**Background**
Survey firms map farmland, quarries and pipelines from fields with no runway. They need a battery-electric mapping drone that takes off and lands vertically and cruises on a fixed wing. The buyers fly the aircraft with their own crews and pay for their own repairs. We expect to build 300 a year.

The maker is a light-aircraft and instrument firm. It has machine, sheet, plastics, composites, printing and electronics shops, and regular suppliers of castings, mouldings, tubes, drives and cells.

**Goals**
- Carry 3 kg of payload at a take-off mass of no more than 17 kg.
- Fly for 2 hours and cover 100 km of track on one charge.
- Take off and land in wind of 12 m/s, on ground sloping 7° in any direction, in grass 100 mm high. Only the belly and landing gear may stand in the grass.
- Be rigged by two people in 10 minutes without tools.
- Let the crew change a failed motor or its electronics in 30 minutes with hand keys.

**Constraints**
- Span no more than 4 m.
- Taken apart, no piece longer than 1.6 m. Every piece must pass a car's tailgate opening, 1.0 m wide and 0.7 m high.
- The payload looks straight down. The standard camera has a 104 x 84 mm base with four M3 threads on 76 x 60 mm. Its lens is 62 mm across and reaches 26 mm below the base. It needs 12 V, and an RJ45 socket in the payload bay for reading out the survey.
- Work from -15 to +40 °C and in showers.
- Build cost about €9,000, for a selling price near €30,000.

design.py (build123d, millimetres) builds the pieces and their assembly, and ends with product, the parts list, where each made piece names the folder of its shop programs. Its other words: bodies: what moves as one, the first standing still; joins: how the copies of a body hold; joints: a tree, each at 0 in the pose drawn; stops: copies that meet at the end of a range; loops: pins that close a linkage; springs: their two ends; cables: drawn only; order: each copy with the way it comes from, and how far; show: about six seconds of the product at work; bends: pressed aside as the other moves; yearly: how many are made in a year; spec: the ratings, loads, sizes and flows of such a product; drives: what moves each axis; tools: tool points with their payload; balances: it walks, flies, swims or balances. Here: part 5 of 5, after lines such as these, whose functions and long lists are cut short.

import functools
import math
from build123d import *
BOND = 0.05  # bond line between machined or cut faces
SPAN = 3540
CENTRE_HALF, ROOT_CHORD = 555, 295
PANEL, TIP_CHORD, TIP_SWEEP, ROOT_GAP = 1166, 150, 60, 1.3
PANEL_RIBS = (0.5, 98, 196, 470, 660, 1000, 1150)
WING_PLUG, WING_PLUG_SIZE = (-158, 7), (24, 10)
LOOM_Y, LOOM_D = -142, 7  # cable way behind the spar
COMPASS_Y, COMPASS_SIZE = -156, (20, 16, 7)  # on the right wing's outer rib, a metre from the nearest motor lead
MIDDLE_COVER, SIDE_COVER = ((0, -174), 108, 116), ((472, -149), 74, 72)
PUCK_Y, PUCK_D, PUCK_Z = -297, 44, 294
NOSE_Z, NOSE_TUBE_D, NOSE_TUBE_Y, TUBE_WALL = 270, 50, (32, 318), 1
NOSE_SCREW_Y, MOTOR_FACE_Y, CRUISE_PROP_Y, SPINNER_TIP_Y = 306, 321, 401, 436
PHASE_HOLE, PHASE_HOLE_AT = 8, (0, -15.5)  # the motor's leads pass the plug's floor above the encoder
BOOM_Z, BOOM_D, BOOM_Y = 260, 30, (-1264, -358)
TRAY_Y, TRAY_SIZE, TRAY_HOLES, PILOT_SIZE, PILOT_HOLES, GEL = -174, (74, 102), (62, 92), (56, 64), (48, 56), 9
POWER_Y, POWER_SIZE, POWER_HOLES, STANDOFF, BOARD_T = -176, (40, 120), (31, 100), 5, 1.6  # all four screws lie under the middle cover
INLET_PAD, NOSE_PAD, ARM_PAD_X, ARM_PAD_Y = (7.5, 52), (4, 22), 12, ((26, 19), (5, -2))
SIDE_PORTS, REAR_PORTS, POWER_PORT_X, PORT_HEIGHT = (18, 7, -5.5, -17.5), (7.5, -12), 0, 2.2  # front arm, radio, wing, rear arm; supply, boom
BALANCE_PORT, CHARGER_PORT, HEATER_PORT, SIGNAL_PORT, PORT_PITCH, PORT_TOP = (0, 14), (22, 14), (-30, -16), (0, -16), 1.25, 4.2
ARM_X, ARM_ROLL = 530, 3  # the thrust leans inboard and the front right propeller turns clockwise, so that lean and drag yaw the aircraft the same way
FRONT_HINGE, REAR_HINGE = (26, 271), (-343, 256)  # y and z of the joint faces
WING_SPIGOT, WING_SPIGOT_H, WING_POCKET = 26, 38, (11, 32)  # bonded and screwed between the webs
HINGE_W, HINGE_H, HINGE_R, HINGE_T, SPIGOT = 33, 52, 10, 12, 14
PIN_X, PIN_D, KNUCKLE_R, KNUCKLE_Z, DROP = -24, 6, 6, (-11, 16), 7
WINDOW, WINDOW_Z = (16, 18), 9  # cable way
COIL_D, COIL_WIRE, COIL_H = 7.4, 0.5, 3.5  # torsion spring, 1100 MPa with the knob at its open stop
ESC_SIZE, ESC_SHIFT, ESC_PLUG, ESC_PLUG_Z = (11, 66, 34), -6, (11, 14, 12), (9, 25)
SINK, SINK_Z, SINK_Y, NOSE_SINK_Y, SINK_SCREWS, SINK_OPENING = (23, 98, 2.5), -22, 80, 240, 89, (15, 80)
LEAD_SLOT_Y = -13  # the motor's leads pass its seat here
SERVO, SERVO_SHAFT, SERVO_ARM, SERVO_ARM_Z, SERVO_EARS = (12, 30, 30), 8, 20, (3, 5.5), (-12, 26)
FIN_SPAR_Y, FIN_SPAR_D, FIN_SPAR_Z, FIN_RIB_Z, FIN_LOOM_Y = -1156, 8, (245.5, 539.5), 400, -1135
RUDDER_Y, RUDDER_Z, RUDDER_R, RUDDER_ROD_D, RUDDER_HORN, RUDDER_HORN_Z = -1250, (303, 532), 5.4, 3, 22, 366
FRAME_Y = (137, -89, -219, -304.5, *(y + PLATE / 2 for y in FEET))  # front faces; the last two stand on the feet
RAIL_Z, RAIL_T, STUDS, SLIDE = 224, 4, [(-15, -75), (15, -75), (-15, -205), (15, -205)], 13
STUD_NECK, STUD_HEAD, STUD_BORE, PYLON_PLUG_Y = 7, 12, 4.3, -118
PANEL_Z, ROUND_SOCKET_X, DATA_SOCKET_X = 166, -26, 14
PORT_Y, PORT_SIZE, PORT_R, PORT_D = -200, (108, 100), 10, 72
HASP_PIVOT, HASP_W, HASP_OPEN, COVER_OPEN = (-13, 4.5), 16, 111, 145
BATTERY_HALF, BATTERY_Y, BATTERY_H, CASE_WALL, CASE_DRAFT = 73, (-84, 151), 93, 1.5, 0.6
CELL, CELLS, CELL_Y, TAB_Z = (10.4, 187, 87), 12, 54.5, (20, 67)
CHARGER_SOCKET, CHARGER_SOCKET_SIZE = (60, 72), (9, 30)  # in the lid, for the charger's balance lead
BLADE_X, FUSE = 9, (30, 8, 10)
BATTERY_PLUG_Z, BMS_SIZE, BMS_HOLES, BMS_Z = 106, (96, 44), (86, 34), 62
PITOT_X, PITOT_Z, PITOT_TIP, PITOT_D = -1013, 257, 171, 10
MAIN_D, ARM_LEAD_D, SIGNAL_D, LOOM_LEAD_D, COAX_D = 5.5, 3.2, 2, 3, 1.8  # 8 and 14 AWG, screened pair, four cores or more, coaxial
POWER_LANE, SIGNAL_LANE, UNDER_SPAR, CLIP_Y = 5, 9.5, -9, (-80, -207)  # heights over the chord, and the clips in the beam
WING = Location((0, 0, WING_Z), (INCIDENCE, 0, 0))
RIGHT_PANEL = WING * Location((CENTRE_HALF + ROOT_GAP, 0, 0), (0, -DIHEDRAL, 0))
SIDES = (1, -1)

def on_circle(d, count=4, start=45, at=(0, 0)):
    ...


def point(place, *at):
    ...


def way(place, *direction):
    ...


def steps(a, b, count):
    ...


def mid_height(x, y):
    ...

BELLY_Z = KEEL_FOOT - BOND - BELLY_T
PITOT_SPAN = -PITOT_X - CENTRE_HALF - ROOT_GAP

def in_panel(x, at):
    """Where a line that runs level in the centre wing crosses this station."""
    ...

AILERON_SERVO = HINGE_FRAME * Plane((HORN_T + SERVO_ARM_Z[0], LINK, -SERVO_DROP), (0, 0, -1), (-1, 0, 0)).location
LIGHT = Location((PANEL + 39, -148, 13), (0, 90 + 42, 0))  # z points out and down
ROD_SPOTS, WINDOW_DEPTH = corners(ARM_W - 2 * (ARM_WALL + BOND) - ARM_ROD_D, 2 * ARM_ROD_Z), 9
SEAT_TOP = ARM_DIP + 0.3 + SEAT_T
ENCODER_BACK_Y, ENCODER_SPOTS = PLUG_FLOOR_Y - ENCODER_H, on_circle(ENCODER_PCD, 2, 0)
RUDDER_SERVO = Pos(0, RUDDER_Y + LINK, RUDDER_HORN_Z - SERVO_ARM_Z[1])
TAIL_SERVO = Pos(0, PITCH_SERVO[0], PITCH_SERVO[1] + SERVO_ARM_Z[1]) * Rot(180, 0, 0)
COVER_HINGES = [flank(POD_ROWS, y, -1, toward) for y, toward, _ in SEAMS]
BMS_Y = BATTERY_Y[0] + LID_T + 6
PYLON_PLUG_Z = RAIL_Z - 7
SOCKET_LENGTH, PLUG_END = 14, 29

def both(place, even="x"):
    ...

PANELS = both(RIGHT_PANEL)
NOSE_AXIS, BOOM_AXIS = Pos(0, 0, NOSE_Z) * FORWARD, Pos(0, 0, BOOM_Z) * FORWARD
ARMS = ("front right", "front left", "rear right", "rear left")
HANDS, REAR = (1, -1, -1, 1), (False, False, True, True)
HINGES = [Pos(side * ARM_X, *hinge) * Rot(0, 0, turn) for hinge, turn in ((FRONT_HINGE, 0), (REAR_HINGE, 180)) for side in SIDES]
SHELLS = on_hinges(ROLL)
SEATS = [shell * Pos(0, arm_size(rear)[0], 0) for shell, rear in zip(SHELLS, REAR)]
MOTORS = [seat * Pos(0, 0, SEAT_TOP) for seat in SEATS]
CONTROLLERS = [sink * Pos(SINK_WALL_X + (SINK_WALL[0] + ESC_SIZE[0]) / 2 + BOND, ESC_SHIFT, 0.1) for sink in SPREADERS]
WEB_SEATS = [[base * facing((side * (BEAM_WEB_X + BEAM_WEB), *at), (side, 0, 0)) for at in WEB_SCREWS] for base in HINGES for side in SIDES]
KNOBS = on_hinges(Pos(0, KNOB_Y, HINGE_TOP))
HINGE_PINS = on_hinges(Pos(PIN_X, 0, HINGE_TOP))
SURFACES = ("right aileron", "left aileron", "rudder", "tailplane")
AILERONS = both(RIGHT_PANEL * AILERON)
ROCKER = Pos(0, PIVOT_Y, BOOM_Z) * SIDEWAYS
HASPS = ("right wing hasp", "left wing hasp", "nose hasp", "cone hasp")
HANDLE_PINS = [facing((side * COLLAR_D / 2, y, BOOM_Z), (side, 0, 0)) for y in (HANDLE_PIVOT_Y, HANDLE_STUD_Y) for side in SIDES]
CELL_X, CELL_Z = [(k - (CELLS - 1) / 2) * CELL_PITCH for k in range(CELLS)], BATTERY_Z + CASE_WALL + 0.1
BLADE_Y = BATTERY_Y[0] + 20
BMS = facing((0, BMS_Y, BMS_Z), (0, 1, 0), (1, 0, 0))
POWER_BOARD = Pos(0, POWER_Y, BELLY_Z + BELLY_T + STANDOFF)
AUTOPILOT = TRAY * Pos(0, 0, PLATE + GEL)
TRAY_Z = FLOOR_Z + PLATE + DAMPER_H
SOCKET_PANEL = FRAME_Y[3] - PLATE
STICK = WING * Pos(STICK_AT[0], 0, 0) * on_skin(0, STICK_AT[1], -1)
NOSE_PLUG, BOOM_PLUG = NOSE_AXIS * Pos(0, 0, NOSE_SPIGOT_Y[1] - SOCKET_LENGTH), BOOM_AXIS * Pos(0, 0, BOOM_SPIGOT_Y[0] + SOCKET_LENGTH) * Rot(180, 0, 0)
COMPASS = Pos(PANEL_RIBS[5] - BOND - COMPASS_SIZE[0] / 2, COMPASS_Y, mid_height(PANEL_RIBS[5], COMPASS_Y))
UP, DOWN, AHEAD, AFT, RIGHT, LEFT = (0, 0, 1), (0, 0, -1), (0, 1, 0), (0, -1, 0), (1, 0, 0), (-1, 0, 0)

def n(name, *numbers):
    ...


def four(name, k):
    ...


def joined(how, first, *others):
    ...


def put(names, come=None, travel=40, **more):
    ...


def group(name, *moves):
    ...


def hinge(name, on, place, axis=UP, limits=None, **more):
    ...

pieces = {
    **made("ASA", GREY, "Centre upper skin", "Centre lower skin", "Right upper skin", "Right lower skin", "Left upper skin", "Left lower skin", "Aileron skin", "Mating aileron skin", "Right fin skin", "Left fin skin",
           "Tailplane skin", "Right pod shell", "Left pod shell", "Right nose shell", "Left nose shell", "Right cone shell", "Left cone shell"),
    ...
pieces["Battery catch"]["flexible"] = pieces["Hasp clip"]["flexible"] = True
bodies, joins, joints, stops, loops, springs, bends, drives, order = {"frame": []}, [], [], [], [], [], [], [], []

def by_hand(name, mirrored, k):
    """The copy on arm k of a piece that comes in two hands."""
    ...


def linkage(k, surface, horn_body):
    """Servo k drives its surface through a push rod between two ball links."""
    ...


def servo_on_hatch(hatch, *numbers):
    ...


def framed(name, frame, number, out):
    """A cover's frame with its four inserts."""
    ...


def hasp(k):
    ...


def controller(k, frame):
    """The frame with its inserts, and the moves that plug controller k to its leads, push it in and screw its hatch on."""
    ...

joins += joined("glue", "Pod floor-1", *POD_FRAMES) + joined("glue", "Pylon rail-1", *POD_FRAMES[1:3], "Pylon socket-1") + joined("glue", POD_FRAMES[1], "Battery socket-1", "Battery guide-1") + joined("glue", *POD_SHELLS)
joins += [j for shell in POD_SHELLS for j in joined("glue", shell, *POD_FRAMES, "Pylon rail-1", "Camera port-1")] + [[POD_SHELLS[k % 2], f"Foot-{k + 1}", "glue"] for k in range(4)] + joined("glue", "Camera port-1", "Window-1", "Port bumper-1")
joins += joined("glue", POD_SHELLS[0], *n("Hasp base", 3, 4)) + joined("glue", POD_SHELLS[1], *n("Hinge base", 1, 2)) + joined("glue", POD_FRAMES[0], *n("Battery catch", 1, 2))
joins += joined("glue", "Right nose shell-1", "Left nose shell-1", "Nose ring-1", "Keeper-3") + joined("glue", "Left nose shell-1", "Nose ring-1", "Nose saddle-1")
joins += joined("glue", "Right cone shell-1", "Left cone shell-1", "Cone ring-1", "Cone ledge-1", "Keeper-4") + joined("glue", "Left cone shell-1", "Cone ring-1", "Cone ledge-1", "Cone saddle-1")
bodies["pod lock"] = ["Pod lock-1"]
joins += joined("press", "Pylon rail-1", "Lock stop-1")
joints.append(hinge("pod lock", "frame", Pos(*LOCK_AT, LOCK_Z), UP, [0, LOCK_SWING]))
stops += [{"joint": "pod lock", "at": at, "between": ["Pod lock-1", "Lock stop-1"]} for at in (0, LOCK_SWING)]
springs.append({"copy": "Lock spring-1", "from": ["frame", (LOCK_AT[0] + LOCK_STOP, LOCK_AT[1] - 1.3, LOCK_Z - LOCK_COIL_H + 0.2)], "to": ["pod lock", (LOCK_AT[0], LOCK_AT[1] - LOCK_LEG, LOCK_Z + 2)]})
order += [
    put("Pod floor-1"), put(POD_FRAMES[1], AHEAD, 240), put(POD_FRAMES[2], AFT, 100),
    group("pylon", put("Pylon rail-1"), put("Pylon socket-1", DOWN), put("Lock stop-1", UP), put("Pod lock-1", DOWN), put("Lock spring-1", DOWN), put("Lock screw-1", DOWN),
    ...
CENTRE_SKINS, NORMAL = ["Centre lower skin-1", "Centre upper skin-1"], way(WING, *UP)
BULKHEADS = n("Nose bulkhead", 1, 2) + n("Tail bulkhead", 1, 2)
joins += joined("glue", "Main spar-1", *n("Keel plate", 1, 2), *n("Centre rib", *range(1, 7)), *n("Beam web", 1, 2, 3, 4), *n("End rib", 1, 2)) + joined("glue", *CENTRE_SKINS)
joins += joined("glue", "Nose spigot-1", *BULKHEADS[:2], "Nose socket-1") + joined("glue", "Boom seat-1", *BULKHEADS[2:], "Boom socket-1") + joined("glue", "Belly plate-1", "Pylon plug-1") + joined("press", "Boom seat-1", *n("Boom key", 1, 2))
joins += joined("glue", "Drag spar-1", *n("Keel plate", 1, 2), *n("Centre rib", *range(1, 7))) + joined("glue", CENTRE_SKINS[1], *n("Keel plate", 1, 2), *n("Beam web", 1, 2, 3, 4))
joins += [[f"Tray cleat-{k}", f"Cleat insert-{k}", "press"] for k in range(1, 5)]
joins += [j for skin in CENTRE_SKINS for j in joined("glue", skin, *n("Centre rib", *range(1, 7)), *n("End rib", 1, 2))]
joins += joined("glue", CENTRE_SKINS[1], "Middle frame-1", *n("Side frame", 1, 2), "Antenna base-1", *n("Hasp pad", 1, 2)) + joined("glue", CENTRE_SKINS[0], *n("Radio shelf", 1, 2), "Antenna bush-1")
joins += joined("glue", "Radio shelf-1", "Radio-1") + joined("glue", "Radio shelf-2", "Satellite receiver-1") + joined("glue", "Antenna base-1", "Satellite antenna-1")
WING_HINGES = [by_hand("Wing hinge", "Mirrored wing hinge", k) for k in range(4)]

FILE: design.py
structure = [put("Main spar-1"), put("Keel plate-1", RIGHT, 560), put(BULKHEADS, LEFT), put("Keel plate-2", LEFT, 560), put("Drag spar-1", RIGHT, 460), put("Nose spigot-1", AHEAD, 60), put("Boom seat-1", AFT, 60), put(n("Boom key", 1, 2), AFT, 15), put("Belly plate-1", DOWN),
             put("Pylon plug-1", DOWN), put(four("Pod stud", 0), DOWN), put(four("Stud screw", 0), DOWN), put(four("Spacer", 0), UP), put("Power board-1", path=[(0, 0, 1), (0, 8, 0), (0, 0, 60)]), put(four("Spacer screw", 0), UP),
             *(put([f"Keel liner-{s}", *n("Tray cleat", s, s + 2)], out) for s, out in ((1, RIGHT), (2, LEFT))), put(four("Cleat insert", 0), UP),
             put("Avionics tray-1", UP), put(four("Cleat screw", 0), UP), put(four("Autopilot damper", 0), UP), put("Autopilot board-1", UP), put(four("Autopilot screw", 0), UP)]
for s, out in enumerate((RIGHT, LEFT)):
    joins += joined("glue", f"Keel plate-{s + 1}", *BULKHEADS, "Belly plate-1", f"Keel liner-{s + 1}", *n("Tray cleat", s + 1, s + 3)) + joined("glue", f"Rear sleeve-{s + 1}", f"Centre rib-{s + 5}", *n("Beam web", s + 1, s + 3), f"End rib-{s + 1}")
    joins += [j for k in (s, s + 2) for j in joined("glue", WING_HINGES[k], f"Hinge liner-{k + 1}", *n("Beam web", s + 1, s + 3)) + joined("press", WING_HINGES[k], f"Knob stop-{k + 1}")] + joined("glue", f"End rib-{s + 1}", f"Wing socket-{s + 1}")
    joins += joined("glue", f"Beam web-{s + 1}", f"Web liner-{s + 1}", *n("Cable clip", s + 1, s + 3)) + joined("glue", f"Beam floor-{s + 1}", *n("Beam web", s + 1, s + 3))
    structure += [put(n("Centre rib", s + 1, s + 3, s + 5), out, 440), put(f"Beam web-{s + 1}", out, 50), put([WING_HINGES[s], WING_HINGES[s + 2]], out), put(n("Knob stop", s + 1, s + 3), UP),
                  *(put(f"Hinge liner-{k + 1}", way(HINGES[k], *AFT), 32) for k in (s, s + 2)),
                  put([f"Web liner-{s + 1}", *n("Cable clip", s + 1, s + 3), f"Beam floor-{s + 1}"], out), put(f"Beam web-{s + 3}", out),
                  *(put(n("Web screw", 3 * j + 1, 3 * j + 2, 3 * j + 3), way(WEB_SEATS[j][0], *UP), 12) for k in (s, s + 2) for j in (2 * k, 2 * k + 1)), put(f"End rib-{s + 1}", out), put(f"Rear sleeve-{s + 1}", out, 150), put(f"Wing socket-{s + 1}", out)]
order += [
    group("lower skin", put(CENTRE_SKINS[0]), put(n("Radio shelf", 1, 2), NORMAL), put(["Radio-1", "Satellite receiver-1"], NORMAL), put("Antenna bush-1", way(STICK, *DOWN)),
          put("Stick antenna-1", way(STICK, *DOWN)), put("Antenna nut-1", way(STICK, *UP))),
    framed("middle frame", "Middle frame-1", 0, NORMAL), framed("right frame", "Side frame-1", 1, NORMAL), framed("left frame", "Side frame-2", 2, NORMAL),
    group("upper skin", put(CENTRE_SKINS[1]), put("@middle frame", DOWN), put("@right frame", DOWN), put("@left frame", DOWN), put(["Antenna base-1", *n("Hasp pad", 1, 2)], UP), put("Satellite antenna-1", UP)),
    group("centre wing", *structure, put("@lower skin", DOWN, 60), put("@upper skin", UP, 60), *(put(f"Beam screw-{j + 1}", way(seats[0], *UP), 12) for j, seats in enumerate(WEB_SEATS)),
          put(["Middle cover-1", *n("Side cover", 1, 2)], NORMAL), put(n("Cover screw", *range(1, 13)), NORMAL)),
    put("@centre wing", path=[(0, SLIDE, 0), (0, 0, 60)]),  # with the pod's lock held open by its handle
]

# arms
for k, arm in enumerate(ARMS):
    i, pair, place, hand = k + 1, k % 2 + 1, SHELLS[k], HANDS[k]
    fitting, propeller_copy = by_hand("Arm hinge", "Mirrored arm hinge", k), by_hand("Clockwise propeller", "Anticlockwise propeller", k)
    kind = "rear" if REAR[k] else "front"
    shells, cap = [f"{kind.title()} arm shell-{pair}", f"Mating {kind} arm shell-{pair}"], f"{kind.title()} arm cap-{pair}"
    rods, (frame, hatch) = four(f"{kind.title()} arm rod", k % 2), controller(k, f"Arm frame-{i}")
    bodies[f"{arm} arm"] = [fitting, *shells, cap, *rods, *n("Hinge bush", i, i + 4), *(c for name in ("Arm screw", "Arm washer", "Motor screw") for c in four(name, k)),
                            *(c for name in ("Controller plug", "Hatch insert", "Hatch screw") for c in n(name, 2 * k + 1, 2 * k + 2)),
                            *(f"{name}-{i}" for name in ("Lug pin", "Knob spring", "Knob screw", "Motor seat", "Arm frame", "Heat spreader", "Speed controller", "Lift stator"))]
    bodies[f"{arm} knob"] = n("Lock knob", i)
    bodies[f"{arm} rotor"] = [f"Lift rotor-{i}", propeller_copy, f"Propeller clamp-{i}", *four("Propeller screw", k)]
    joins += joined("press", fitting, *n("Hinge bush", i, i + 4), f"Lug pin-{i}") + joined("glue", *shells) + [j for shell in shells for j in joined("glue", shell, fitting, cap, f"Motor seat-{i}", f"Arm frame-{i}")]
    joins += joined("glue", fitting, *rods) + joined("glue", shells[0], *rods[2:]) + joined("glue", shells[1], *rods[:2]) + joined("snap", f"Pin clip-{i}", f"Hinge pin-{i}") + joined("press", f"Hinge pin-{i}", WING_HINGES[k])
    joints.append({"name": f"{arm} arm", "type": "turn-slide", "on": "frame", "moves": f"{arm} arm", "at": tuple(HINGE_PINS[k].position), "axis": (0, 0, hand),
                   "range": {"slide": sorted((0, -hand * DROP)), "turn": [0, 90]}, "after": {f"{arm} knob": 90, f"{arm} arm.slide": -hand * DROP}, "holds_by": "hand"})
    joints.append(hinge(f"{arm} knob", f"{arm} arm", KNOBS[k], (0, 0, -hand), [0, 123]))
    joints.append(hinge(f"{arm} rotor", f"{arm} arm", MOTORS[k], (0, 0, -hand)))
    stops += [{"joint": f"{arm} knob", "at": at, "between": [f"Lock knob-{i}", f"Knob stop-{i}"]} for at in (0, 123)]
    springs.append({"copy": f"Knob spring-{i}", "from": [f"{arm} arm", point(KNOBS[k], hand * COIL_D / 2, 0, -2.4)], "to": [f"{arm} knob", point(KNOBS[k], -hand * COIL_D / 2, 0, COIL_H + 2)]})
    drives.append({"joint": f"{arm} rotor", "by": [f"Lift stator-{i}", f"Lift rotor-{i}"], "rated": 1.3, "peak": 2.5, "speed": 33000})
    open_side, top = way(place, *LEFT), way(place, *UP)
    order += [
        group(f"{arm} fitting", put(fitting), put(f"Hinge bush-{i}", DOWN), put(f"Hinge bush-{i + 4}", UP), put(f"Lug pin-{i}", DOWN), put(rods, way(place, *AHEAD), 15)), frame,
        group(f"{arm} motor", put(f"Motor seat-{i}"), put([f"Lift stator-{i}", f"Lift rotor-{i}"], top), put(four("Motor screw", k), way(place, *DOWN))),
        group(f"{arm} arm", put(shells[0]), put(f"@controller frame {i}", open_side), put(f"@{arm} fitting", open_side), put(f"@{arm} motor", open_side, 60), put(cap, open_side),
              put(shells[1], open_side, 60), *(move for name in ("Arm washer", "Arm screw") for move in (put(four(name, k)[:2], way(place, *RIGHT)), put(four(name, k)[2:], open_side)))),
        put(f"@{arm} arm", path=[(0, 0, -DROP), way(HINGES[k], 0, 40, 0)]), put(f"Hinge pin-{i}", UP, 60), put(f"Pin clip-{i}", way(HINGE_PINS[k], *LEFT), 15), *hatch,
        put(f"Knob spring-{i}", UP), put(f"Lock knob-{i}", UP), put(f"Knob screw-{i}", UP), put(propeller_copy, top), put(f"Propeller clamp-{i}", top), put(four("Propeller screw", k), top),
    ]

# outer wings
RIB_NAMES = ("Root rib", "Peg rib", "Joiner rib", "Inner rib", "Middle rib", "Outer rib", "Tip rib")

for k, (side, light, sign) in enumerate((("Right", "Green light-1", 1), ("Left", "Red light-1", -1))):
    i, surface = k + 1, SURFACES[k]
    skins, ribs_here, hinge_ribs = [f"{side} lower skin-1", f"{side} upper skin-1"], [f"{rib}-{i}" for rib in RIB_NAMES], [f"Inner hinge rib-{i}", f"Outer hinge rib-{i}"]
    halves, fillers, tip = [f"Aileron skin-{i}", f"Mating aileron skin-{i}"][::sign], [f"Aileron {rib} rib-{i}" for rib in ("root", "tip", "middle")], f"{side} wing tip-1"
    pins, spar, collar = n("Aileron pin", i, i + 2), f"Aileron spar-{i}", f"Aileron collar-{i}"
    joins += joined("glue", f"Wing spar-{i}", *ribs_here) + joined("glue", f"Square joiner-{i}", *ribs_here[:3]) + joined("glue", f"Round joiner-{i}", *ribs_here[:2]) + joined("glue", f"Wing plug-{i}", ribs_here[0])
    joins += joined("glue", *skins) + [j for skin in skins for j in joined("glue", skin, *ribs_here, *hinge_ribs, f"Shroud web-{i}", tip)] + joined("glue", tip, light) + joined("glue", skins[0], f"{side} hatch frame-1") + joined("glue", skins[1], f"Hasp pad-{i + 2}", f"Hinge cap-{i}")
    joins += joined("glue", f"Hasp pad-{i}", f"Hasp base-{i}") + joined("glue", f"Hasp pad-{i + 2}", f"Keeper-{i}")
    joins += joined("glue", spar, *pins, fillers[2]) + joined("glue", pins[0], f"Aileron horn-{i}", fillers[0], collar) + joined("glue", pins[1], fillers[1])
    joins += joined("glue", *halves) + [j for half in halves for j in joined("glue", half, *fillers)] + joined("glue", f"Aileron horn-{i}", fillers[0])
    joints.append(hinge(surface, "frame", AILERONS[k], RIGHT, [-20, 20]))
    out, inward, over, under, root = way(PANELS[k], sign, 0, 0), way(PANELS[k], -sign, 0, 0), way(PANELS[k], *UP), way(PANELS[k], *DOWN), (-sign, 0, 0)
    hinge_out, hinge_in = way(AILERONS[k], sign, 0, 0), way(AILERONS[k], -sign, 0, 0)
    order += [
        group(surface, put(spar), put(fillers[2], hinge_out, 290), put(pins[0], hinge_in), put(pins[1], hinge_out), put(fillers[0], hinge_in), put(f"Aileron horn-{i}", hinge_in), put(fillers[1], hinge_out),
              put(halves[0], way(AILERONS[k], *UP)), put(halves[1], way(AILERONS[k], *DOWN)),
              *(put(name, hinge_in) for name in (f"Aileron washer-{i}", hinge_ribs[0], f"Aileron washer-{i + 2}", collar)), put(hinge_ribs[1], hinge_out)),
        framed(f"{side} hatch frame", f"{side} hatch frame-1", 3 + k, under), servo_on_hatch(f"{side} servo hatch", k),
        group(f"{side} spar", put(f"Wing spar-{i}"), put(ribs_here, out, 1200), put(f"Square joiner-{i}", root, 210), put(f"Round joiner-{i}", root, 110), put(f"Wing plug-{i}", root), *([] if k else [put("Compass-1", inward)])),
        group(f"{side} wing", put(skins[0]), put(f"@{side} hatch frame", over), put(f"@{side} spar", over), put(f"@{surface}", over, 50), put(f"Shroud web-{i}", over), put(skins[1], over), put([f"Hasp pad-{i + 2}", f"Hinge cap-{i}"], over),
              put(tip, out), put(light, way(both(RIGHT_PANEL * LIGHT)[k], *UP)),
              put(f"@{side} servo hatch", under), put(four("Cover screw", 3 + k), under), *linkage(k, surface, [*halves, *fillers, *pins, spar, collar, f"Aileron horn-{i}"]),
              *([put("Pitot mount-1", under), put("Pitot stem-1", AHEAD), put("Pitot head-1", AHEAD)] if k else [])),
        put(f"@{side} wing", (sign, 0, 0), 220), *hasp(k),
    ]
joins += joined("glue", "Pitot mount-1", "Left lower skin-1", "Pitot stem-1") + joined("glue", "Pitot stem-1", "Pitot head-1") + joined("glue", "Outer rib-1", "Compass-1")

# boom and tail
FIN_SKINS, FIN_RIB_COPIES = ["Left fin skin-1", "Right fin skin-1"], ["Rudder foot rib-1", "Fin rib-1", "Rudder head rib-1"]
TAILPLANE_CORE = ["Tailplane socket-1", *n("Tailplane rib", 1, 2)]
joins += joined("glue", "Boom-1", "Boom collar-1", "Tail fork-1", "Fin spar-1", *FIN_SKINS) + joined("glue", "Fin spar-1", *FIN_RIB_COPIES[1:]) + joined("glue", *FIN_SKINS) + joined("glue", FIN_SKINS[1], "Fin hatch frame-1")
joins += [j for skin in FIN_SKINS for j in joined("glue", skin, *FIN_RIB_COPIES)] + joined("glue", "Rudder-1", "Rudder rod-1") + joined("press", "Rudder-1", "Horn insert-1") + joined("press", "Tail fork-1", "Rocker pin-1") + joined("press", "Tail rocker-1", *n("Rocker bush", 1, 2))
joins += joined("glue", *n("Tailplane skin", 1, 2)) + [j for i in (1, 2) for j in joined("glue", f"Tailplane skin-{i}", *TAILPLANE_CORE) + joined("glue", f"Tailplane spar-{i}", TAILPLANE_CORE[0], TAILPLANE_CORE[i])]
joins += joined("snap", "Boom button-1", "Boom seat-1", "Boom-1")
joints += [hinge("rudder", "frame", Pos(0, RUDDER_Y, RUDDER_HORN_Z), UP, [-25, 25]), hinge("tailplane", "frame", ROCKER, UP, [-15, 15])]
for k, handle in enumerate(("right boom handle", "left boom handle")):
    bodies[handle] = n("Boom handle", k + 1)
    joints.append(hinge(handle, "frame", Pos(HANDLE_PINS[k].position), LEFT, [0, 157], holds_by=[f"Wave washer-{k + 1}", f"Boom handle-{k + 1}"]))
order += [
    group("rudder", put("Rudder-1"), put("Horn insert-1", UP), put("Rudder rod-1", UP, 250), put(FIN_RIB_COPIES[0], DOWN), put(FIN_RIB_COPIES[2], UP)),
    framed("fin hatch frame", "Fin hatch frame-1", 5, RIGHT), servo_on_hatch("Fin hatch", 2, 3), group("right fin", put(FIN_SKINS[1]), put("@fin hatch frame", LEFT)),
    group("rocker", put("Tail rocker-1"), put("Rocker bush-1", RIGHT), put("Rocker bush-2", LEFT)),
    group("tail", put("Boom-1"), put("Boom collar-1", AHEAD), put("Tail fork-1", AFT), put("Fin spar-1", UP, 60), put(FIN_RIB_COPIES[1], UP, 160), put("@rudder", UP, 260), put(FIN_SKINS[0], LEFT), put("@right fin", RIGHT),
          put("@Fin hatch", RIGHT), put(four("Cover screw", 5), RIGHT), put("@rocker", AFT, 50), put("Rocker pin-1", LEFT), *linkage(2, "rudder", ["Rudder-1", "Rudder rod-1", "Horn insert-1"]),
          *linkage(3, "tailplane", ["Tail rocker-1", *n("Rocker bush", 1, 2), *n("Tailplane skin", 1, 2), *TAILPLANE_CORE, *n("Tailplane spar", 1, 2), "Thumb screw-1"])),
    put("Boom button-1", AFT, 50), put(["Boom socket-1", "Boom plug-1"], AFT), put("@tail", AFT, 80),
    *(move for k, out in enumerate((RIGHT, LEFT)) for move in (put(f"Boom handle-{k + 1}", out), put(f"Wave washer-{k + 1}", out), put(n("Handle screw", k + 1, k + 3), out))),
    group("tailplane", put(TAILPLANE_CORE[0]), put("Tailplane spar-1", RIGHT), put("Tailplane spar-2", LEFT), put(TAILPLANE_CORE[1], RIGHT), put(TAILPLANE_CORE[2], LEFT), put("Tailplane skin-1", UP), put("Tailplane skin-2", DOWN)),
    put("@tailplane", AFT, 140), put("Thumb screw-1", UP),
]

# nose drive
# Whenever the throttle is shut, the controller brakes the propeller, turns it to the joint's 0 or 180 degrees, where the blades lie level as drawn, and holds it there.
# That zero is taught once on the finished nose drive. The autopilot checks that the blades lie within 5 degrees of it before lift-off and before the descent to land
# On the ground the autopilot locks this motor, until the plug of the stand for ground runs, in the payload socket, frees it over CAN
bodies["cruise propeller"] = ["Cruise rotor-1", "Encoder magnet-1", "Cruise propeller-1", "Spinner-1"]
joints.append(hinge("cruise propeller", "frame", NOSE_AXIS * Pos(0, 0, CRUISE_PROP_Y)))
drives.append({"joint": "cruise propeller", "by": ["Cruise stator-1", "Cruise rotor-1"], "rated": 1.4, "peak": 2.6, "speed": 40500})  # full throttle: 6750 rpm, 2.4 N m and 43 A
NOSE_FRAME, NOSE_HATCH = controller(4, "Nose frame-1")
joins += joined("glue", "Nose frame-1", "Nose tube-1") + joined("snap", "Spring pin-1", "Nose spigot-1", "Nose tube-1") + joined("glue", "Encoder magnet-1", "Cruise rotor-1")
order += [
    group("cruise motor", put("Motor plug-1"), put(["Cruise stator-1", "Cruise rotor-1"], AHEAD), put(four("Cruise motor screw", 0), AFT),
          put(["Cruise encoder-1", "Encoder magnet-1"], AFT), put(n("Encoder screw", 1, 2), AFT)),
    NOSE_FRAME, group("nose drive", put("Nose tube-1"), put("@controller frame 5", AHEAD, 140), put("@cruise motor", AHEAD), *(put(f"Tube screw-{k + 1}", way(NOSE_AXIS, x, y, 0)) for k, (x, y) in enumerate(on_circle(2, 4, 0))),
          *NOSE_HATCH, put("Cruise propeller-1", AHEAD), put("Spinner-1", AHEAD)),
    put("Spring pin-1", AHEAD, 50), put(["Nose socket-1", "Nose plug-1"], AHEAD), put("@nose drive", AHEAD, 70),
]

# battery and pod covers
# The pack's lid unscrews with its board, plug and fuse. Thumbs spread its two catches while the fingers draw it out by its straps
CELL_COPIES = n("Cell", *range(1, CELLS + 1))
joins += joined("glue", "Battery shell-1", *CELL_COPIES, "Battery shell-2", *n("Battery strap", 1, 2)) + joined("glue", "Heater film-1", *CELL_COPIES[5:7]) + joined("glue", "Battery lid-1", "Battery plug-1", "Balance socket-1")
joins += [[cell, f"Cell pad-{k}", "glue"] for k, cell in enumerate(CELL_COPIES[:-1], 1)]
joins += joined("solder", "Battery plug-1", "Fuse-1") + joined("press", "Battery lid-1", *four("Board insert", 0), *four("Lid insert", 0)) + [j for k in (1, 2) for j in joined("snap", f"Battery shell-{k}", *n("Battery catch", 1, 2))]
bodies["nose cover"] = ["Right nose shell-1", "Left nose shell-1", "Nose ring-1", "Nose saddle-1", "Cover leaf-1", "Keeper-3"]
bodies["tail cone"] = ["Right cone shell-1", "Left cone shell-1", "Cone ring-1", "Cone ledge-1", "Cone plate-1", *n("Cone screw", 1, 2), "Cone saddle-1", "Cover leaf-2", "Keeper-4"]
order += [
    group("battery lid", put("Battery lid-1"), put(n("Lid insert", 1, 2), DOWN), put(n("Lid insert", 3, 4), UP), put(four("Board insert", 0), AHEAD), put("Battery board-1", AHEAD), put(four("Board screw", 0), AHEAD), put(["Battery plug-1", "Balance socket-1"], AFT), put("Fuse-1", AHEAD)),
    group("battery", put("Battery shell-1"), *(put(cell, UP, 100) for cell in CELL_COPIES), put(n("Cell pad", *range(1, CELLS)), UP, 100), put("Heater film-1", UP), put("@battery lid", AFT), put("Battery shell-2", UP, 60),
          put(n("Lid screw", 1, 2), DOWN), put(n("Lid screw", 3, 4), UP), put(n("Battery strap", 1, 2), AHEAD)),
    put("@battery", AHEAD, 260),
    group("nose cover", put("Nose ring-1"), put("Right nose shell-1", RIGHT, 100), put("Left nose shell-1", LEFT, 100), *(put(name, way(COVER_HINGES[0], *UP)) for name in ("Nose saddle-1", "Cover leaf-1"))),
    group("tail cone", put("Cone ring-1"), put("Right cone shell-1", RIGHT, 100), put("Cone ledge-1", LEFT, 100), put("Left cone shell-1", LEFT, 100), put("Cone plate-1", AHEAD, 70), put(n("Cone screw", 1, 2), AHEAD, 70),
          *(put(name, way(COVER_HINGES[1], *UP)) for name in ("Cone saddle-1", "Cover leaf-2"))),
]
for k, (name, saddle) in enumerate((("nose cover", "Nose saddle-1"), ("tail cone", "Cone saddle-1"))):
    base, leaf, cheeks = COVER_HINGES[k], f"Cover leaf-{k + 1}", f"Hinge base-{k + 1}"
    joins += joined("glue", saddle, leaf) + joined("press", cheeks, f"Hasp pin-{k + 5}")
    joints.append(hinge(name, "frame", base * Pos(HASP_PIVOT[0], 0, HASP_PIVOT[1]), AFT, [0, COVER_OPEN], after={HASPS[k + 2]: 100}, holds_by="hand"))
    stops.append({"joint": name, "at": COVER_OPEN, "between": [leaf, cheeks]})
    order += [put(cheeks, way(base, *UP)), put(f"@{name}", way(base, *RIGHT), 60), put(f"Hasp pin-{k + 5}", way(base, *AHEAD), 30), *hasp(k + 2)]


# ---------------------------------------------------------------- cables
RED, DARK, WHITE, BLUE = "#b3261e rubber", "black rubber", "#d9d9d2 plastic", "#2b5ca8 rubber"


def lead(d, finish, stations, body=None, onward=()):
    """A cable on straight runs between its stations, with each corner rounded; the onward stations lie on another body."""
    spots = [("frame", Vector(p)) for p in stations] + [(body, Vector(p)) for p in onward]
    runs = [b[1] - a[1] for a, b in zip(spots, spots[1:])]
    through = [[*spots[0], runs[0].normalized()]]
    for (on, corner), before, after in zip(spots[1:], runs, runs[1:]):
        turn, a, b = math.radians(before.get_angle(after)), before.normalized(), after.normalized()
        reach = min(4.4 * d * math.tan(turn / 2), 0.9 * before.length, 0.9 * after.length)
        apex = [[on, corner + (b - a).normalized() * reach * math.tan(turn / 4), (a + b).normalized()]] if turn > 1.7 else []
        ends = [[on, corner - a * reach, a], *apex, [on, corner + b * reach, b]]
        through += [end for end in ends if (end[1] - through[-1][1]).dot(end[2]) > 0.5]
    through.append([*spots[-1], runs[-1].normalized()])
    return {"d": d, "finish": finish, "through": [[on, tuple(p), tuple(along)] for on, p, along in through]}


def coiled(d, finish, z, start, end, radius, turns, onward=()):
    """A lead that winds along the inside of a tube at this height, so that its plug can be drawn out of the tube's end and mated by hand."""
    (r0, a0), (r1, a1) = ((math.hypot(p[0], p[2] - z), math.atan2(p[2] - z, p[0])) for p in (start, end))

    def spot(s):
        ease = s * s * (3 - 2 * s)
        r, a = r0 + (r1 - r0) * ease + (radius - (r0 + r1) / 2) * math.sin(math.pi * s) ** 2, a0 + (a1 - a0 + 2 * math.pi * turns) * ease
        return Vector(r * math.cos(a), start[1] + (end[1] - start[1]) * s, z + r * math.sin(a))
    through = [["frame", tuple(spot(s)), tuple((spot(s + 0.001) - spot(s - 0.001)).normalized())] for s in steps(0, 1, 6 * turns)]
    return {"d": d, "finish": finish, "through": through + (lead(d, finish, [end, *onward])["through"][1:] if onward else [])}


def within(place, *stations, side=1):
    return [(side * x, y, z) for x, y, z in (point(place, *p) for p in stations)]


def pilot_port(number, side, lane):
    """From a side port of the autopilot down to its lane through the ribs."""
    edge, z = PILOT_SIZE[0] / 2, BOARD_T + PORT_HEIGHT
    return within(AUTOPILOT, (edge, SIDE_PORTS[number], z), (edge + 14, SIDE_PORTS[number], z), side=side) + within(WING, (100, lane, SIGNAL_LANE), side=side)


def plug_end(number, j=0):
    """Where lead j leaves a controller's motor plug (0) or supply plug (1)."""
    return 3.4 * j, ESC_SIZE[1] / 2 + ESC_PLUG[2], ESC_PLUG_Z[number]


def arm_leads(k):
    """Plus, minus and CAN from the boards to a speed controller, and the three phases on to its motor."""
    side, rear, body = SIDES[k % 2], REAR[k], f"{ARMS[k]} arm"
    out, leads = 1 - 2 * rear, []
    hinge_y, hinge_z = REAR_HINGE if rear else FRONT_HINGE
    for j, (d, finish) in enumerate(((ARM_LEAD_D, RED), (ARM_LEAD_D, DARK), (SIGNAL_D, WHITE))):
        lane, x = ((-124, -128, -126), (-168, -172, -170))[rear][j], ARM_X + 3.4 * ((-1, 0, 1), (0, -1, 1))[rear][j]
        if j < 2:
            pad_y = ARM_PAD_Y[rear][j]
            start = within(POWER_BOARD, (ARM_PAD_X, pad_y, BOARD_T), (ARM_PAD_X, pad_y, 17), (48, pad_y, 17), side=side) + within(WING, (100, lane, POWER_LANE), side=side)
        else:
            start = pilot_port(3 * rear, side, lane)
        beam_run = within(WING, (x, lane, SIGNAL_LANE if j == 2 else POWER_LANE), (x, lane + out * 18, UNDER_SPAR), (x, -225 if rear else -60, UNDER_SPAR), side=side)
        in_liner, over = (x + 1.7, 0) if j < 2 else (ARM_X, 3)
        beam_run += [(side * in_liner, hinge_y - out * back, hinge_z + WINDOW_Z - DROP / 2 + over) for back in (HINGE_T + WING_SPIGOT + 8, WINDOW_DEPTH - 2)]
        across, (middle, end, z) = side * out * (x - ARM_X), point(SHELLS[k].inverse() * CONTROLLERS[k], *plug_end(1))
        # the leads run over the controller and turn back to it; the loop rolls along the arm as folding draws them out, or as the hatch comes off
        loop = [(across, 26, WINDOW_Z + DROP / 2), (across, 44, 20.5), (across, end + 53, 20.5), (across, end + 53, -8.5), (across, end + 29, -8.5), (middle + across, end + 11, z), (middle + across, end, z)]
        leads.append(lead(d, finish, start + beam_run, body, within(SHELLS[k], *loop)))
    for j in (-1, 0, 1):
        phase = [point(CONTROLLERS[k], *plug_end(0, j)), *within(SEATS[k], (3.3 * j, LEAD_SLOT_Y, SINK_Z + ESC_PLUG_Z[0]), (3.3 * j, LEAD_SLOT_Y, SEAT_TOP))]
        leads.append(lead(ARM_LEAD_D, BLUE, [], body, phase))
    return leads


def wing_leads(side):
    """The loom to the wing's joint, and on to the servo, the light, and the compass on the right or the pitot head on the left."""
    def ribs_to(end, shift):
        return [(x, LOOM_Y + shift[0], mid_height(x, LOOM_Y) + shift[1]) for x in (70, *end)]
    back, servo = in_panel(9, WING_PLUG), point(AILERON_SERVO, 0, -SERVO_SHAFT, 5 - SERVO[2])
    leads = [lead(LOOM_LEAD_D, WHITE, pilot_port(2, side, WING_PLUG[0]) + within(WING, (500, WING_PLUG[0], SIGNAL_LANE), (524, WING_PLUG[0], WING_PLUG[1] + 3), (CENTRE_HALF - 11, WING_PLUG[0], WING_PLUG[1] + 3), side=side))]
    tails = [(LOOM_LEAD_D, -3.5, [*ribs_to((300,), (-2, 0)), (servo[0], LOOM_Y - 2, servo[2] + 3), servo]),
             (1.6, 3, [*ribs_to((PANEL_RIBS[3], PANEL + 14), (1.8, 0.8)), point(LIGHT, 0, 4, -2)])]
    if side < 0:
        down, stem = (PITOT_SPAN, LOOM_Y, mid_height(PITOT_SPAN, LOOM_Y)), [(PITOT_X, LOOM_Y + 1, PITOT_Z), (PITOT_X, PITOT_TIP - 85, PITOT_Z)]
        leads.append(lead(LOOM_LEAD_D, WHITE, within(RIGHT_PANEL, (9, *back), (25, *back), *ribs_to((), (0.6, -2)), down, side=side) + stem))
    else:
        module = point(COMPASS, -COMPASS_SIZE[0] / 2, 0, 0)
        leads.append(lead(SIGNAL_D, WHITE, within(RIGHT_PANEL, (9, *back), (25, *back), *ribs_to((PANEL_RIBS[3], PANEL_RIBS[4] + 30), (0.4, -1.8)), (module[0] - 40, *module[1:]), module)))
    return leads + [lead(d, WHITE, within(RIGHT_PANEL, (9, back[0] + shift, back[1]), (25, back[0] + shift, back[1]), *rest, side=side)) for d, shift, rest in tails]


def radio_leads():
    """To the radio on the right and the satellite receiver on the left, and from each to its antenna."""
    face, z = SIDE_COVER[0][0] - 20, -1
    leads = [lead(LOOM_LEAD_D, WHITE, pilot_port(1, side, -140) + within(WING, (420, -140, SIGNAL_LANE), (438, -140, z), (face, -140, z), side=side)) for side in SIDES]
    stick = point(WING.inverse() * STICK, 3.15, 0, 6)
    leads.append(lead(COAX_D, DARK, within(WING, (face, -149, z), (390, -149, z), (345, -115, -5), (345, stick[1], stick[2]), stick)))
    puck = [(-60, -165, 266.5), (-38, -240, 274), (-26, -270, 281), (0, -280, 282.5), (0, PUCK_Y, 282.5), (0, PUCK_Y, PUCK_Z)]
    return [*leads, lead(COAX_D, DARK, within(WING, (face, -149, z), (125, -149, z), side=-1) + puck)]


def nose_leads():
    leads, (front, rear) = [], (NOSE_PLUG.position.Y + at for at in (PLUG_END, 0))
    for j, (d, finish) in enumerate(((ARM_LEAD_D, DARK), (SIGNAL_D, WHITE), (ARM_LEAD_D, RED)), -1):
        if j:
            start = [*within(POWER_BOARD, (j * NOSE_PAD[0], NOSE_PAD[1], BOARD_T), (j * NOSE_PAD[0], NOSE_PAD[1], 17.5)), (j * NOSE_PAD[0], -74, 260)]
        else:
            start = [*within(AUTOPILOT, (0, PILOT_SIZE[1] / 2, BOARD_T + PORT_HEIGHT), (0, PILOT_SIZE[1] / 2 + 16, BOARD_T + PORT_HEIGHT)), (0, -116, 259), (0, -74, 259)]
        x, z = (8 * j, NOSE_Z) if j else (8, NOSE_Z + 6)  # past the spring pin
        leads.append(lead(d, finish, [*start, (5 * j, -45, NOSE_Z), (x, 20, z), (x, rear, z)]))
        entry = point(CONTROLLERS[4], *plug_end(1, j))
        leads.append(coiled(d, finish, NOSE_Z, (-1.3 * entry[0], front, NOSE_Z + 8), (entry[0], entry[1] - 8, entry[2]), 20, 2, [entry]))
    # the phases turn back past the controller, so that it can be drawn out of its hatch
    for j, (x, z), at in zip((-1, 0, 1), ((16, 12), (-18.5, 9.5), (-15.5, 13.5)), on_circle(PHASE_HOLE / 2, 3, 0, PHASE_HOLE_AT)):
        start = point(CONTROLLERS[4], *plug_end(0, j))
        loop = [(start[0], start[1] - 16, start[2]), (x, start[1] - 16, NOSE_Z + z), (x, NOSE_SCREW_Y - 26, NOSE_Z + z)]
        leads.append(lead(ARM_LEAD_D, BLUE, [start, *loop, *within(NOSE_AXIS, (*at, NOSE_SCREW_Y - 4), (*at, MOTOR_FACE_Y))]))
    # the encoder's lead ends on the signal poles of the motor's plug, and turns back likewise
    x, y, z = plug_end(0, -1)
    start, (x, z) = point(CONTROLLERS[4], x, y, z + 4.5), (11, 14)
    loop = [(start[0], start[1] - 10, start[2]), (x, start[1] - 10, NOSE_Z + z), (x, NOSE_SCREW_Y - 34, NOSE_Z + z)]
    return [*leads, lead(SIGNAL_D, WHITE, [start, *loop, *within(NOSE_AXIS, (0, -6, ENCODER_BACK_Y - 8), (0, -6, ENCODER_BACK_Y))])]


def tail_leads():
    edge, z, (front, rear) = -PILOT_SIZE[1] / 2, BOARD_T + PORT_HEIGHT, (BOOM_PLUG.position.Y - at for at in (0, PLUG_END))
    supply, boom = (within(AUTOPILOT, (x, edge, z), (x, edge - reach, z)) for x, reach in zip(REAR_PORTS, (12, 14)))
    leads = [lead(LOOM_LEAD_D, WHITE, supply + within(POWER_BOARD, (4, -POWER_SIZE[1] / 2 - 18, z + 24), (POWER_PORT_X, -POWER_SIZE[1] / 2 - 18, z), (POWER_PORT_X, -POWER_SIZE[1] / 2, z))),
             lead(LOOM_LEAD_D, WHITE, [*boom, (-7, -252, BOOM_Z + 3), (-7, front, BOOM_Z + 3)])]
    for side, servo in zip(SIDES, (point(RUDDER_SERVO, 3, SERVO[1] - SERVO_SHAFT, 5 - SERVO[2]), point(TAIL_SERVO, -3, -SERVO_SHAFT, 5 - SERVO[2]))):
        up_the_fin = [(2 * side, FIN_LOOM_Y, BOOM_Z), (2 * side, FIN_LOOM_Y, 290), (-6.5, FIN_LOOM_Y, servo[2]), (-6.5, FIN_SPAR_Y - 6, servo[2]), servo]
        leads.append(coiled(LOOM_LEAD_D, WHITE, BOOM_Z, (2 * side, rear, BOOM_Z), (2 * side, rear - 340, BOOM_Z), 11.5, 5, up_the_fin))
    return leads


def pod_leads():
    back, under = BATTERY_Y[0] - 20.5, (PYLON_PLUG_Y - 24, PYLON_PLUG_Z - 6)
    leads, pylon = [], (PYLON_PLUG_Y - 33, PYLON_PLUG_Z)
    for j, (d, finish) in enumerate(((MAIN_D, DARK), (LOOM_LEAD_D, WHITE), (MAIN_D, RED)), -1):
        x = j * INLET_PAD[0]
        leads.append(lead(d, finish, [(x, back, BATTERY_PLUG_Z), (x, under[0], BATTERY_PLUG_Z), (x, *under)]))
        leads.append(lead(d, finish, [(x, POWER_Y + INLET_PAD[1], BELLY_Z - BOND), point(POWER_BOARD, x, INLET_PAD[1], 0)]))
    sockets = (ROUND_SOCKET_X, SOCKET_PANEL + 14, PANEL_Z), (DATA_SOCKET_X, FRAME_Y[3] + 24, PANEL_Z)
    over, under = ((sockets[0][0], sockets[0][1], PANEL_Z + up) for up in (2.1, -2.1))
    leads.append(lead(4, WHITE, [(-8, *pylon), (-8, -172, pylon[1]), (-12, -195, over[2]), (-12, -228, over[2]), (ROUND_SOCKET_X, -256, over[2]), over]))
    leads.append(lead(4, BLUE, [sockets[1], (DATA_SOCKET_X, -238, under[2] + 2.1), (ROUND_SOCKET_X, -238, under[2]), under]))
    camera = (ROUND_SOCKET_X, PORT_Y - 42, TRAY_Z + 50)
    return [*leads, lead(4, DARK, [camera, (ROUND_SOCKET_X, -358, camera[2]), (ROUND_SOCKET_X, -358, PANEL_Z), (ROUND_SOCKET_X, SOCKET_PANEL - 30, PANEL_Z)])]


def battery_leads():
    """Links from cell to cell, the two main leads, a balance wire to each link, and the leads of the heater, the plug and the balance socket."""
    edge, (low, high), top = CELL_Y - CELL[1] / 2 - 10, (CELL_Z + z for z in TAB_Z), BOARD_T + PORT_TOP
    leads = [lead(4, "copper", [(a + 0.25, edge + 5, (low, high)[k % 2]), (b - 0.25, edge + 5, (low, high)[k % 2])]) for k, (a, b) in enumerate(zip(CELL_X, CELL_X[1:]))]
    for finish, x, end in ((DARK, CELL_X[0], -BLADE_X), (RED, CELL_X[-1], BLADE_X + BOND + FUSE[0])):
        leads.append(lead(4.4, finish, [(x, edge, BATTERY_PLUG_Z), (x, BLADE_Y - 3.5, BATTERY_PLUG_Z), (end, BLADE_Y - 3.5, BATTERY_PLUG_Z)]))
    for k in range(CELLS + 1):
        pin, tab = BALANCE_PORT[0] + (k - CELLS / 2) * PORT_PITCH, (CELL_X[min(k, CELLS - 1)], (high, low)[k % 2] - 7)
        leads.append(lead(0.9, WHITE, [*within(BMS, (pin, BALANCE_PORT[1], top), (pin, BALANCE_PORT[1], top + 6)), (tab[0], edge - 6, tab[1]), (tab[0], edge, tab[1])]))
    outlet, turn = (CHARGER_SOCKET[0], BATTERY_Y[0] + 9, CHARGER_SOCKET[1]), 20
    leads.append(lead(LOOM_LEAD_D, WHITE, [*within(BMS, (*CHARGER_PORT, top), (*CHARGER_PORT, turn)), (outlet[0], BMS_Y + turn, outlet[2]), outlet]))
    film = CELL_Z + CELL[2] + 1.5
    leads.append(lead(1.8, RED, [*within(BMS, (*HEATER_PORT, top), (*HEATER_PORT, 17)), (HEATER_PORT[0], BMS_Y + 17, film), (HEATER_PORT[0], CELL_Y - 82, film)]))
    return [*leads, lead(SIGNAL_D, WHITE, [*within(BMS, (*SIGNAL_PORT, top), (*SIGNAL_PORT, 17)), (0, BMS_Y + 17, BATTERY_PLUG_Z), (0, BATTERY_Y[0] + 12, BATTERY_PLUG_Z)])]


# Rails
#   44.4 V (50.4 full): twelve cells of 25 Ah, 150 A fuse, battery plug, pylon plug, power board; 52 A in hover, 130 A at 75 N a rotor, on thin-wall 8 AWG leads.
#     Pushing the battery in switches on, through the socket's precharge contact; pulling it out cuts every drive. The aircraft has no stop
#     button: the motors are armed, and the flight is ended, over the radio.
#   24 V, 5 A: step-down converter on the power board, on four contacts to the autopilot's fused ports. Four servos at peak torque (0.75 A each), the pitot's heater
#     and the lights take 3.4 A. Each wing and each tail servo has its own 2 A fuse.
#   12 V, 3 A: a second converter on the power board; through a 2 A fuse to the payload socket, and to the autopilot as its second supply.
#   5 V, 1.2 A and 3.3 V, 0.2 A: on the autopilot, fed through a diode from either rail, for the radio, the satellite receiver, the processor and the sensors.
# Drives and sensors
#   Four lift motors and the cruise motor: a 60 A speed controller each, on a 14 AWG pair from the power board (13 A in hover, 43 A at peak) and a CAN pair from
#     the autopilot, which end in one plug, with three 14 AWG phase leads in another. They commutate without sensors and brake electrically; magnets in the lift motors park the blades fore and aft.
#   Cruise encoder: 5 V, 20 mA from the cruise motor's controller, and its angle back, on a screened lead that ends in the phases' plug. By it the controller holds
#     the cruise blades level, with up to 2.5 A in the windings, and reports their angle on CAN.
#   Four servos, each with its own driver and magnetic angle sensor: 24 V and CAN in the wing looms and the boom loom.
#   Pitot head, compass and position lights: 24 V and CAN in the wing looms.
#   Radio and satellite receiver: 5 V and a serial line from the autopilot, and a coaxial lead to each antenna.
#   Gyroscopes, accelerometers and barometer and the flight log's memory: on the autopilot. Shunt: on the power board. Cell voltages, thermistor and heater: battery board, on I2C.
#     The power board's 3.3 V wakes that board as the pack goes in; on the ground the charger balances the cells through the lid's socket.
#     The heater warms a cold pack before take-off; the autopilot reads the thermistor and switches it off at 30 C.
#   Camera: 12 V, CAN and an exposure line to the satellite receiver, through the payload socket. Its network pairs end at the RJ45 socket, where the survey is read out.
# Every white lead but the balance wires, the heater's lead and the payload's leads hold their supply, return and signal cores in one sheath, and are drawn as one
cables = [*battery_leads(), *pod_leads(), *(c for k in range(4) for c in arm_leads(k)), *wing_leads(1), *wing_leads(-1), *radio_leads(), *nose_leads(), *tail_leads()]
LIFTERS = [f"{arm} rotor" for arm in ARMS]

product = {
    "name": "VTOL fixed-wing mapping drone, 3.54 m span",
    "yearly": 300,
    "pieces": pieces, "bodies": bodies, "joins": joins, "joints": joints, "stops": stops, "loops": loops, "springs": springs, "bends": bends, "drives": drives, "cables": cables, "order": order,
    "balances": True,
    "tools": [{"on": "Payload tray-1", "at": [0, PORT_Y, TRAY_Z + 40], "payload_kg": 3}],
    "show": [
        {"move": {"right aileron": 20, "left aileron": -20, "rudder": 25, "tailplane": 15}, "seconds": 0.7},
        {"move": {"right aileron": -20, "left aileron": 20, "rudder": -25, "tailplane": -15}, "seconds": 0.9},
        {"move": {**{rotor: 1440 for rotor in LIFTERS}, **{surface: 0 for surface in SURFACES}}, "seconds": 1.8, "steady": True},
        {"move": {**{rotor: 2520 for rotor in LIFTERS}, "cruise propeller": 1080, "tailplane": 6}, "seconds": 1.4, "steady": True},
        {"move": {"cruise propeller": 2520, "right aileron": 10, "left aileron": -10, "rudder": 8, "tailplane": 0}, "seconds": 1.4, "steady": True},
    ],
    # 17 kg at take-off, less the rated 3 kg of payload, plus the camera that is drawn
    "spec": {"size": [SPAN, 2072, 809], "grams": 14650, "volts": 44.4, "run_hours": 2, "hot": {"Heater film-1": 30}},
}
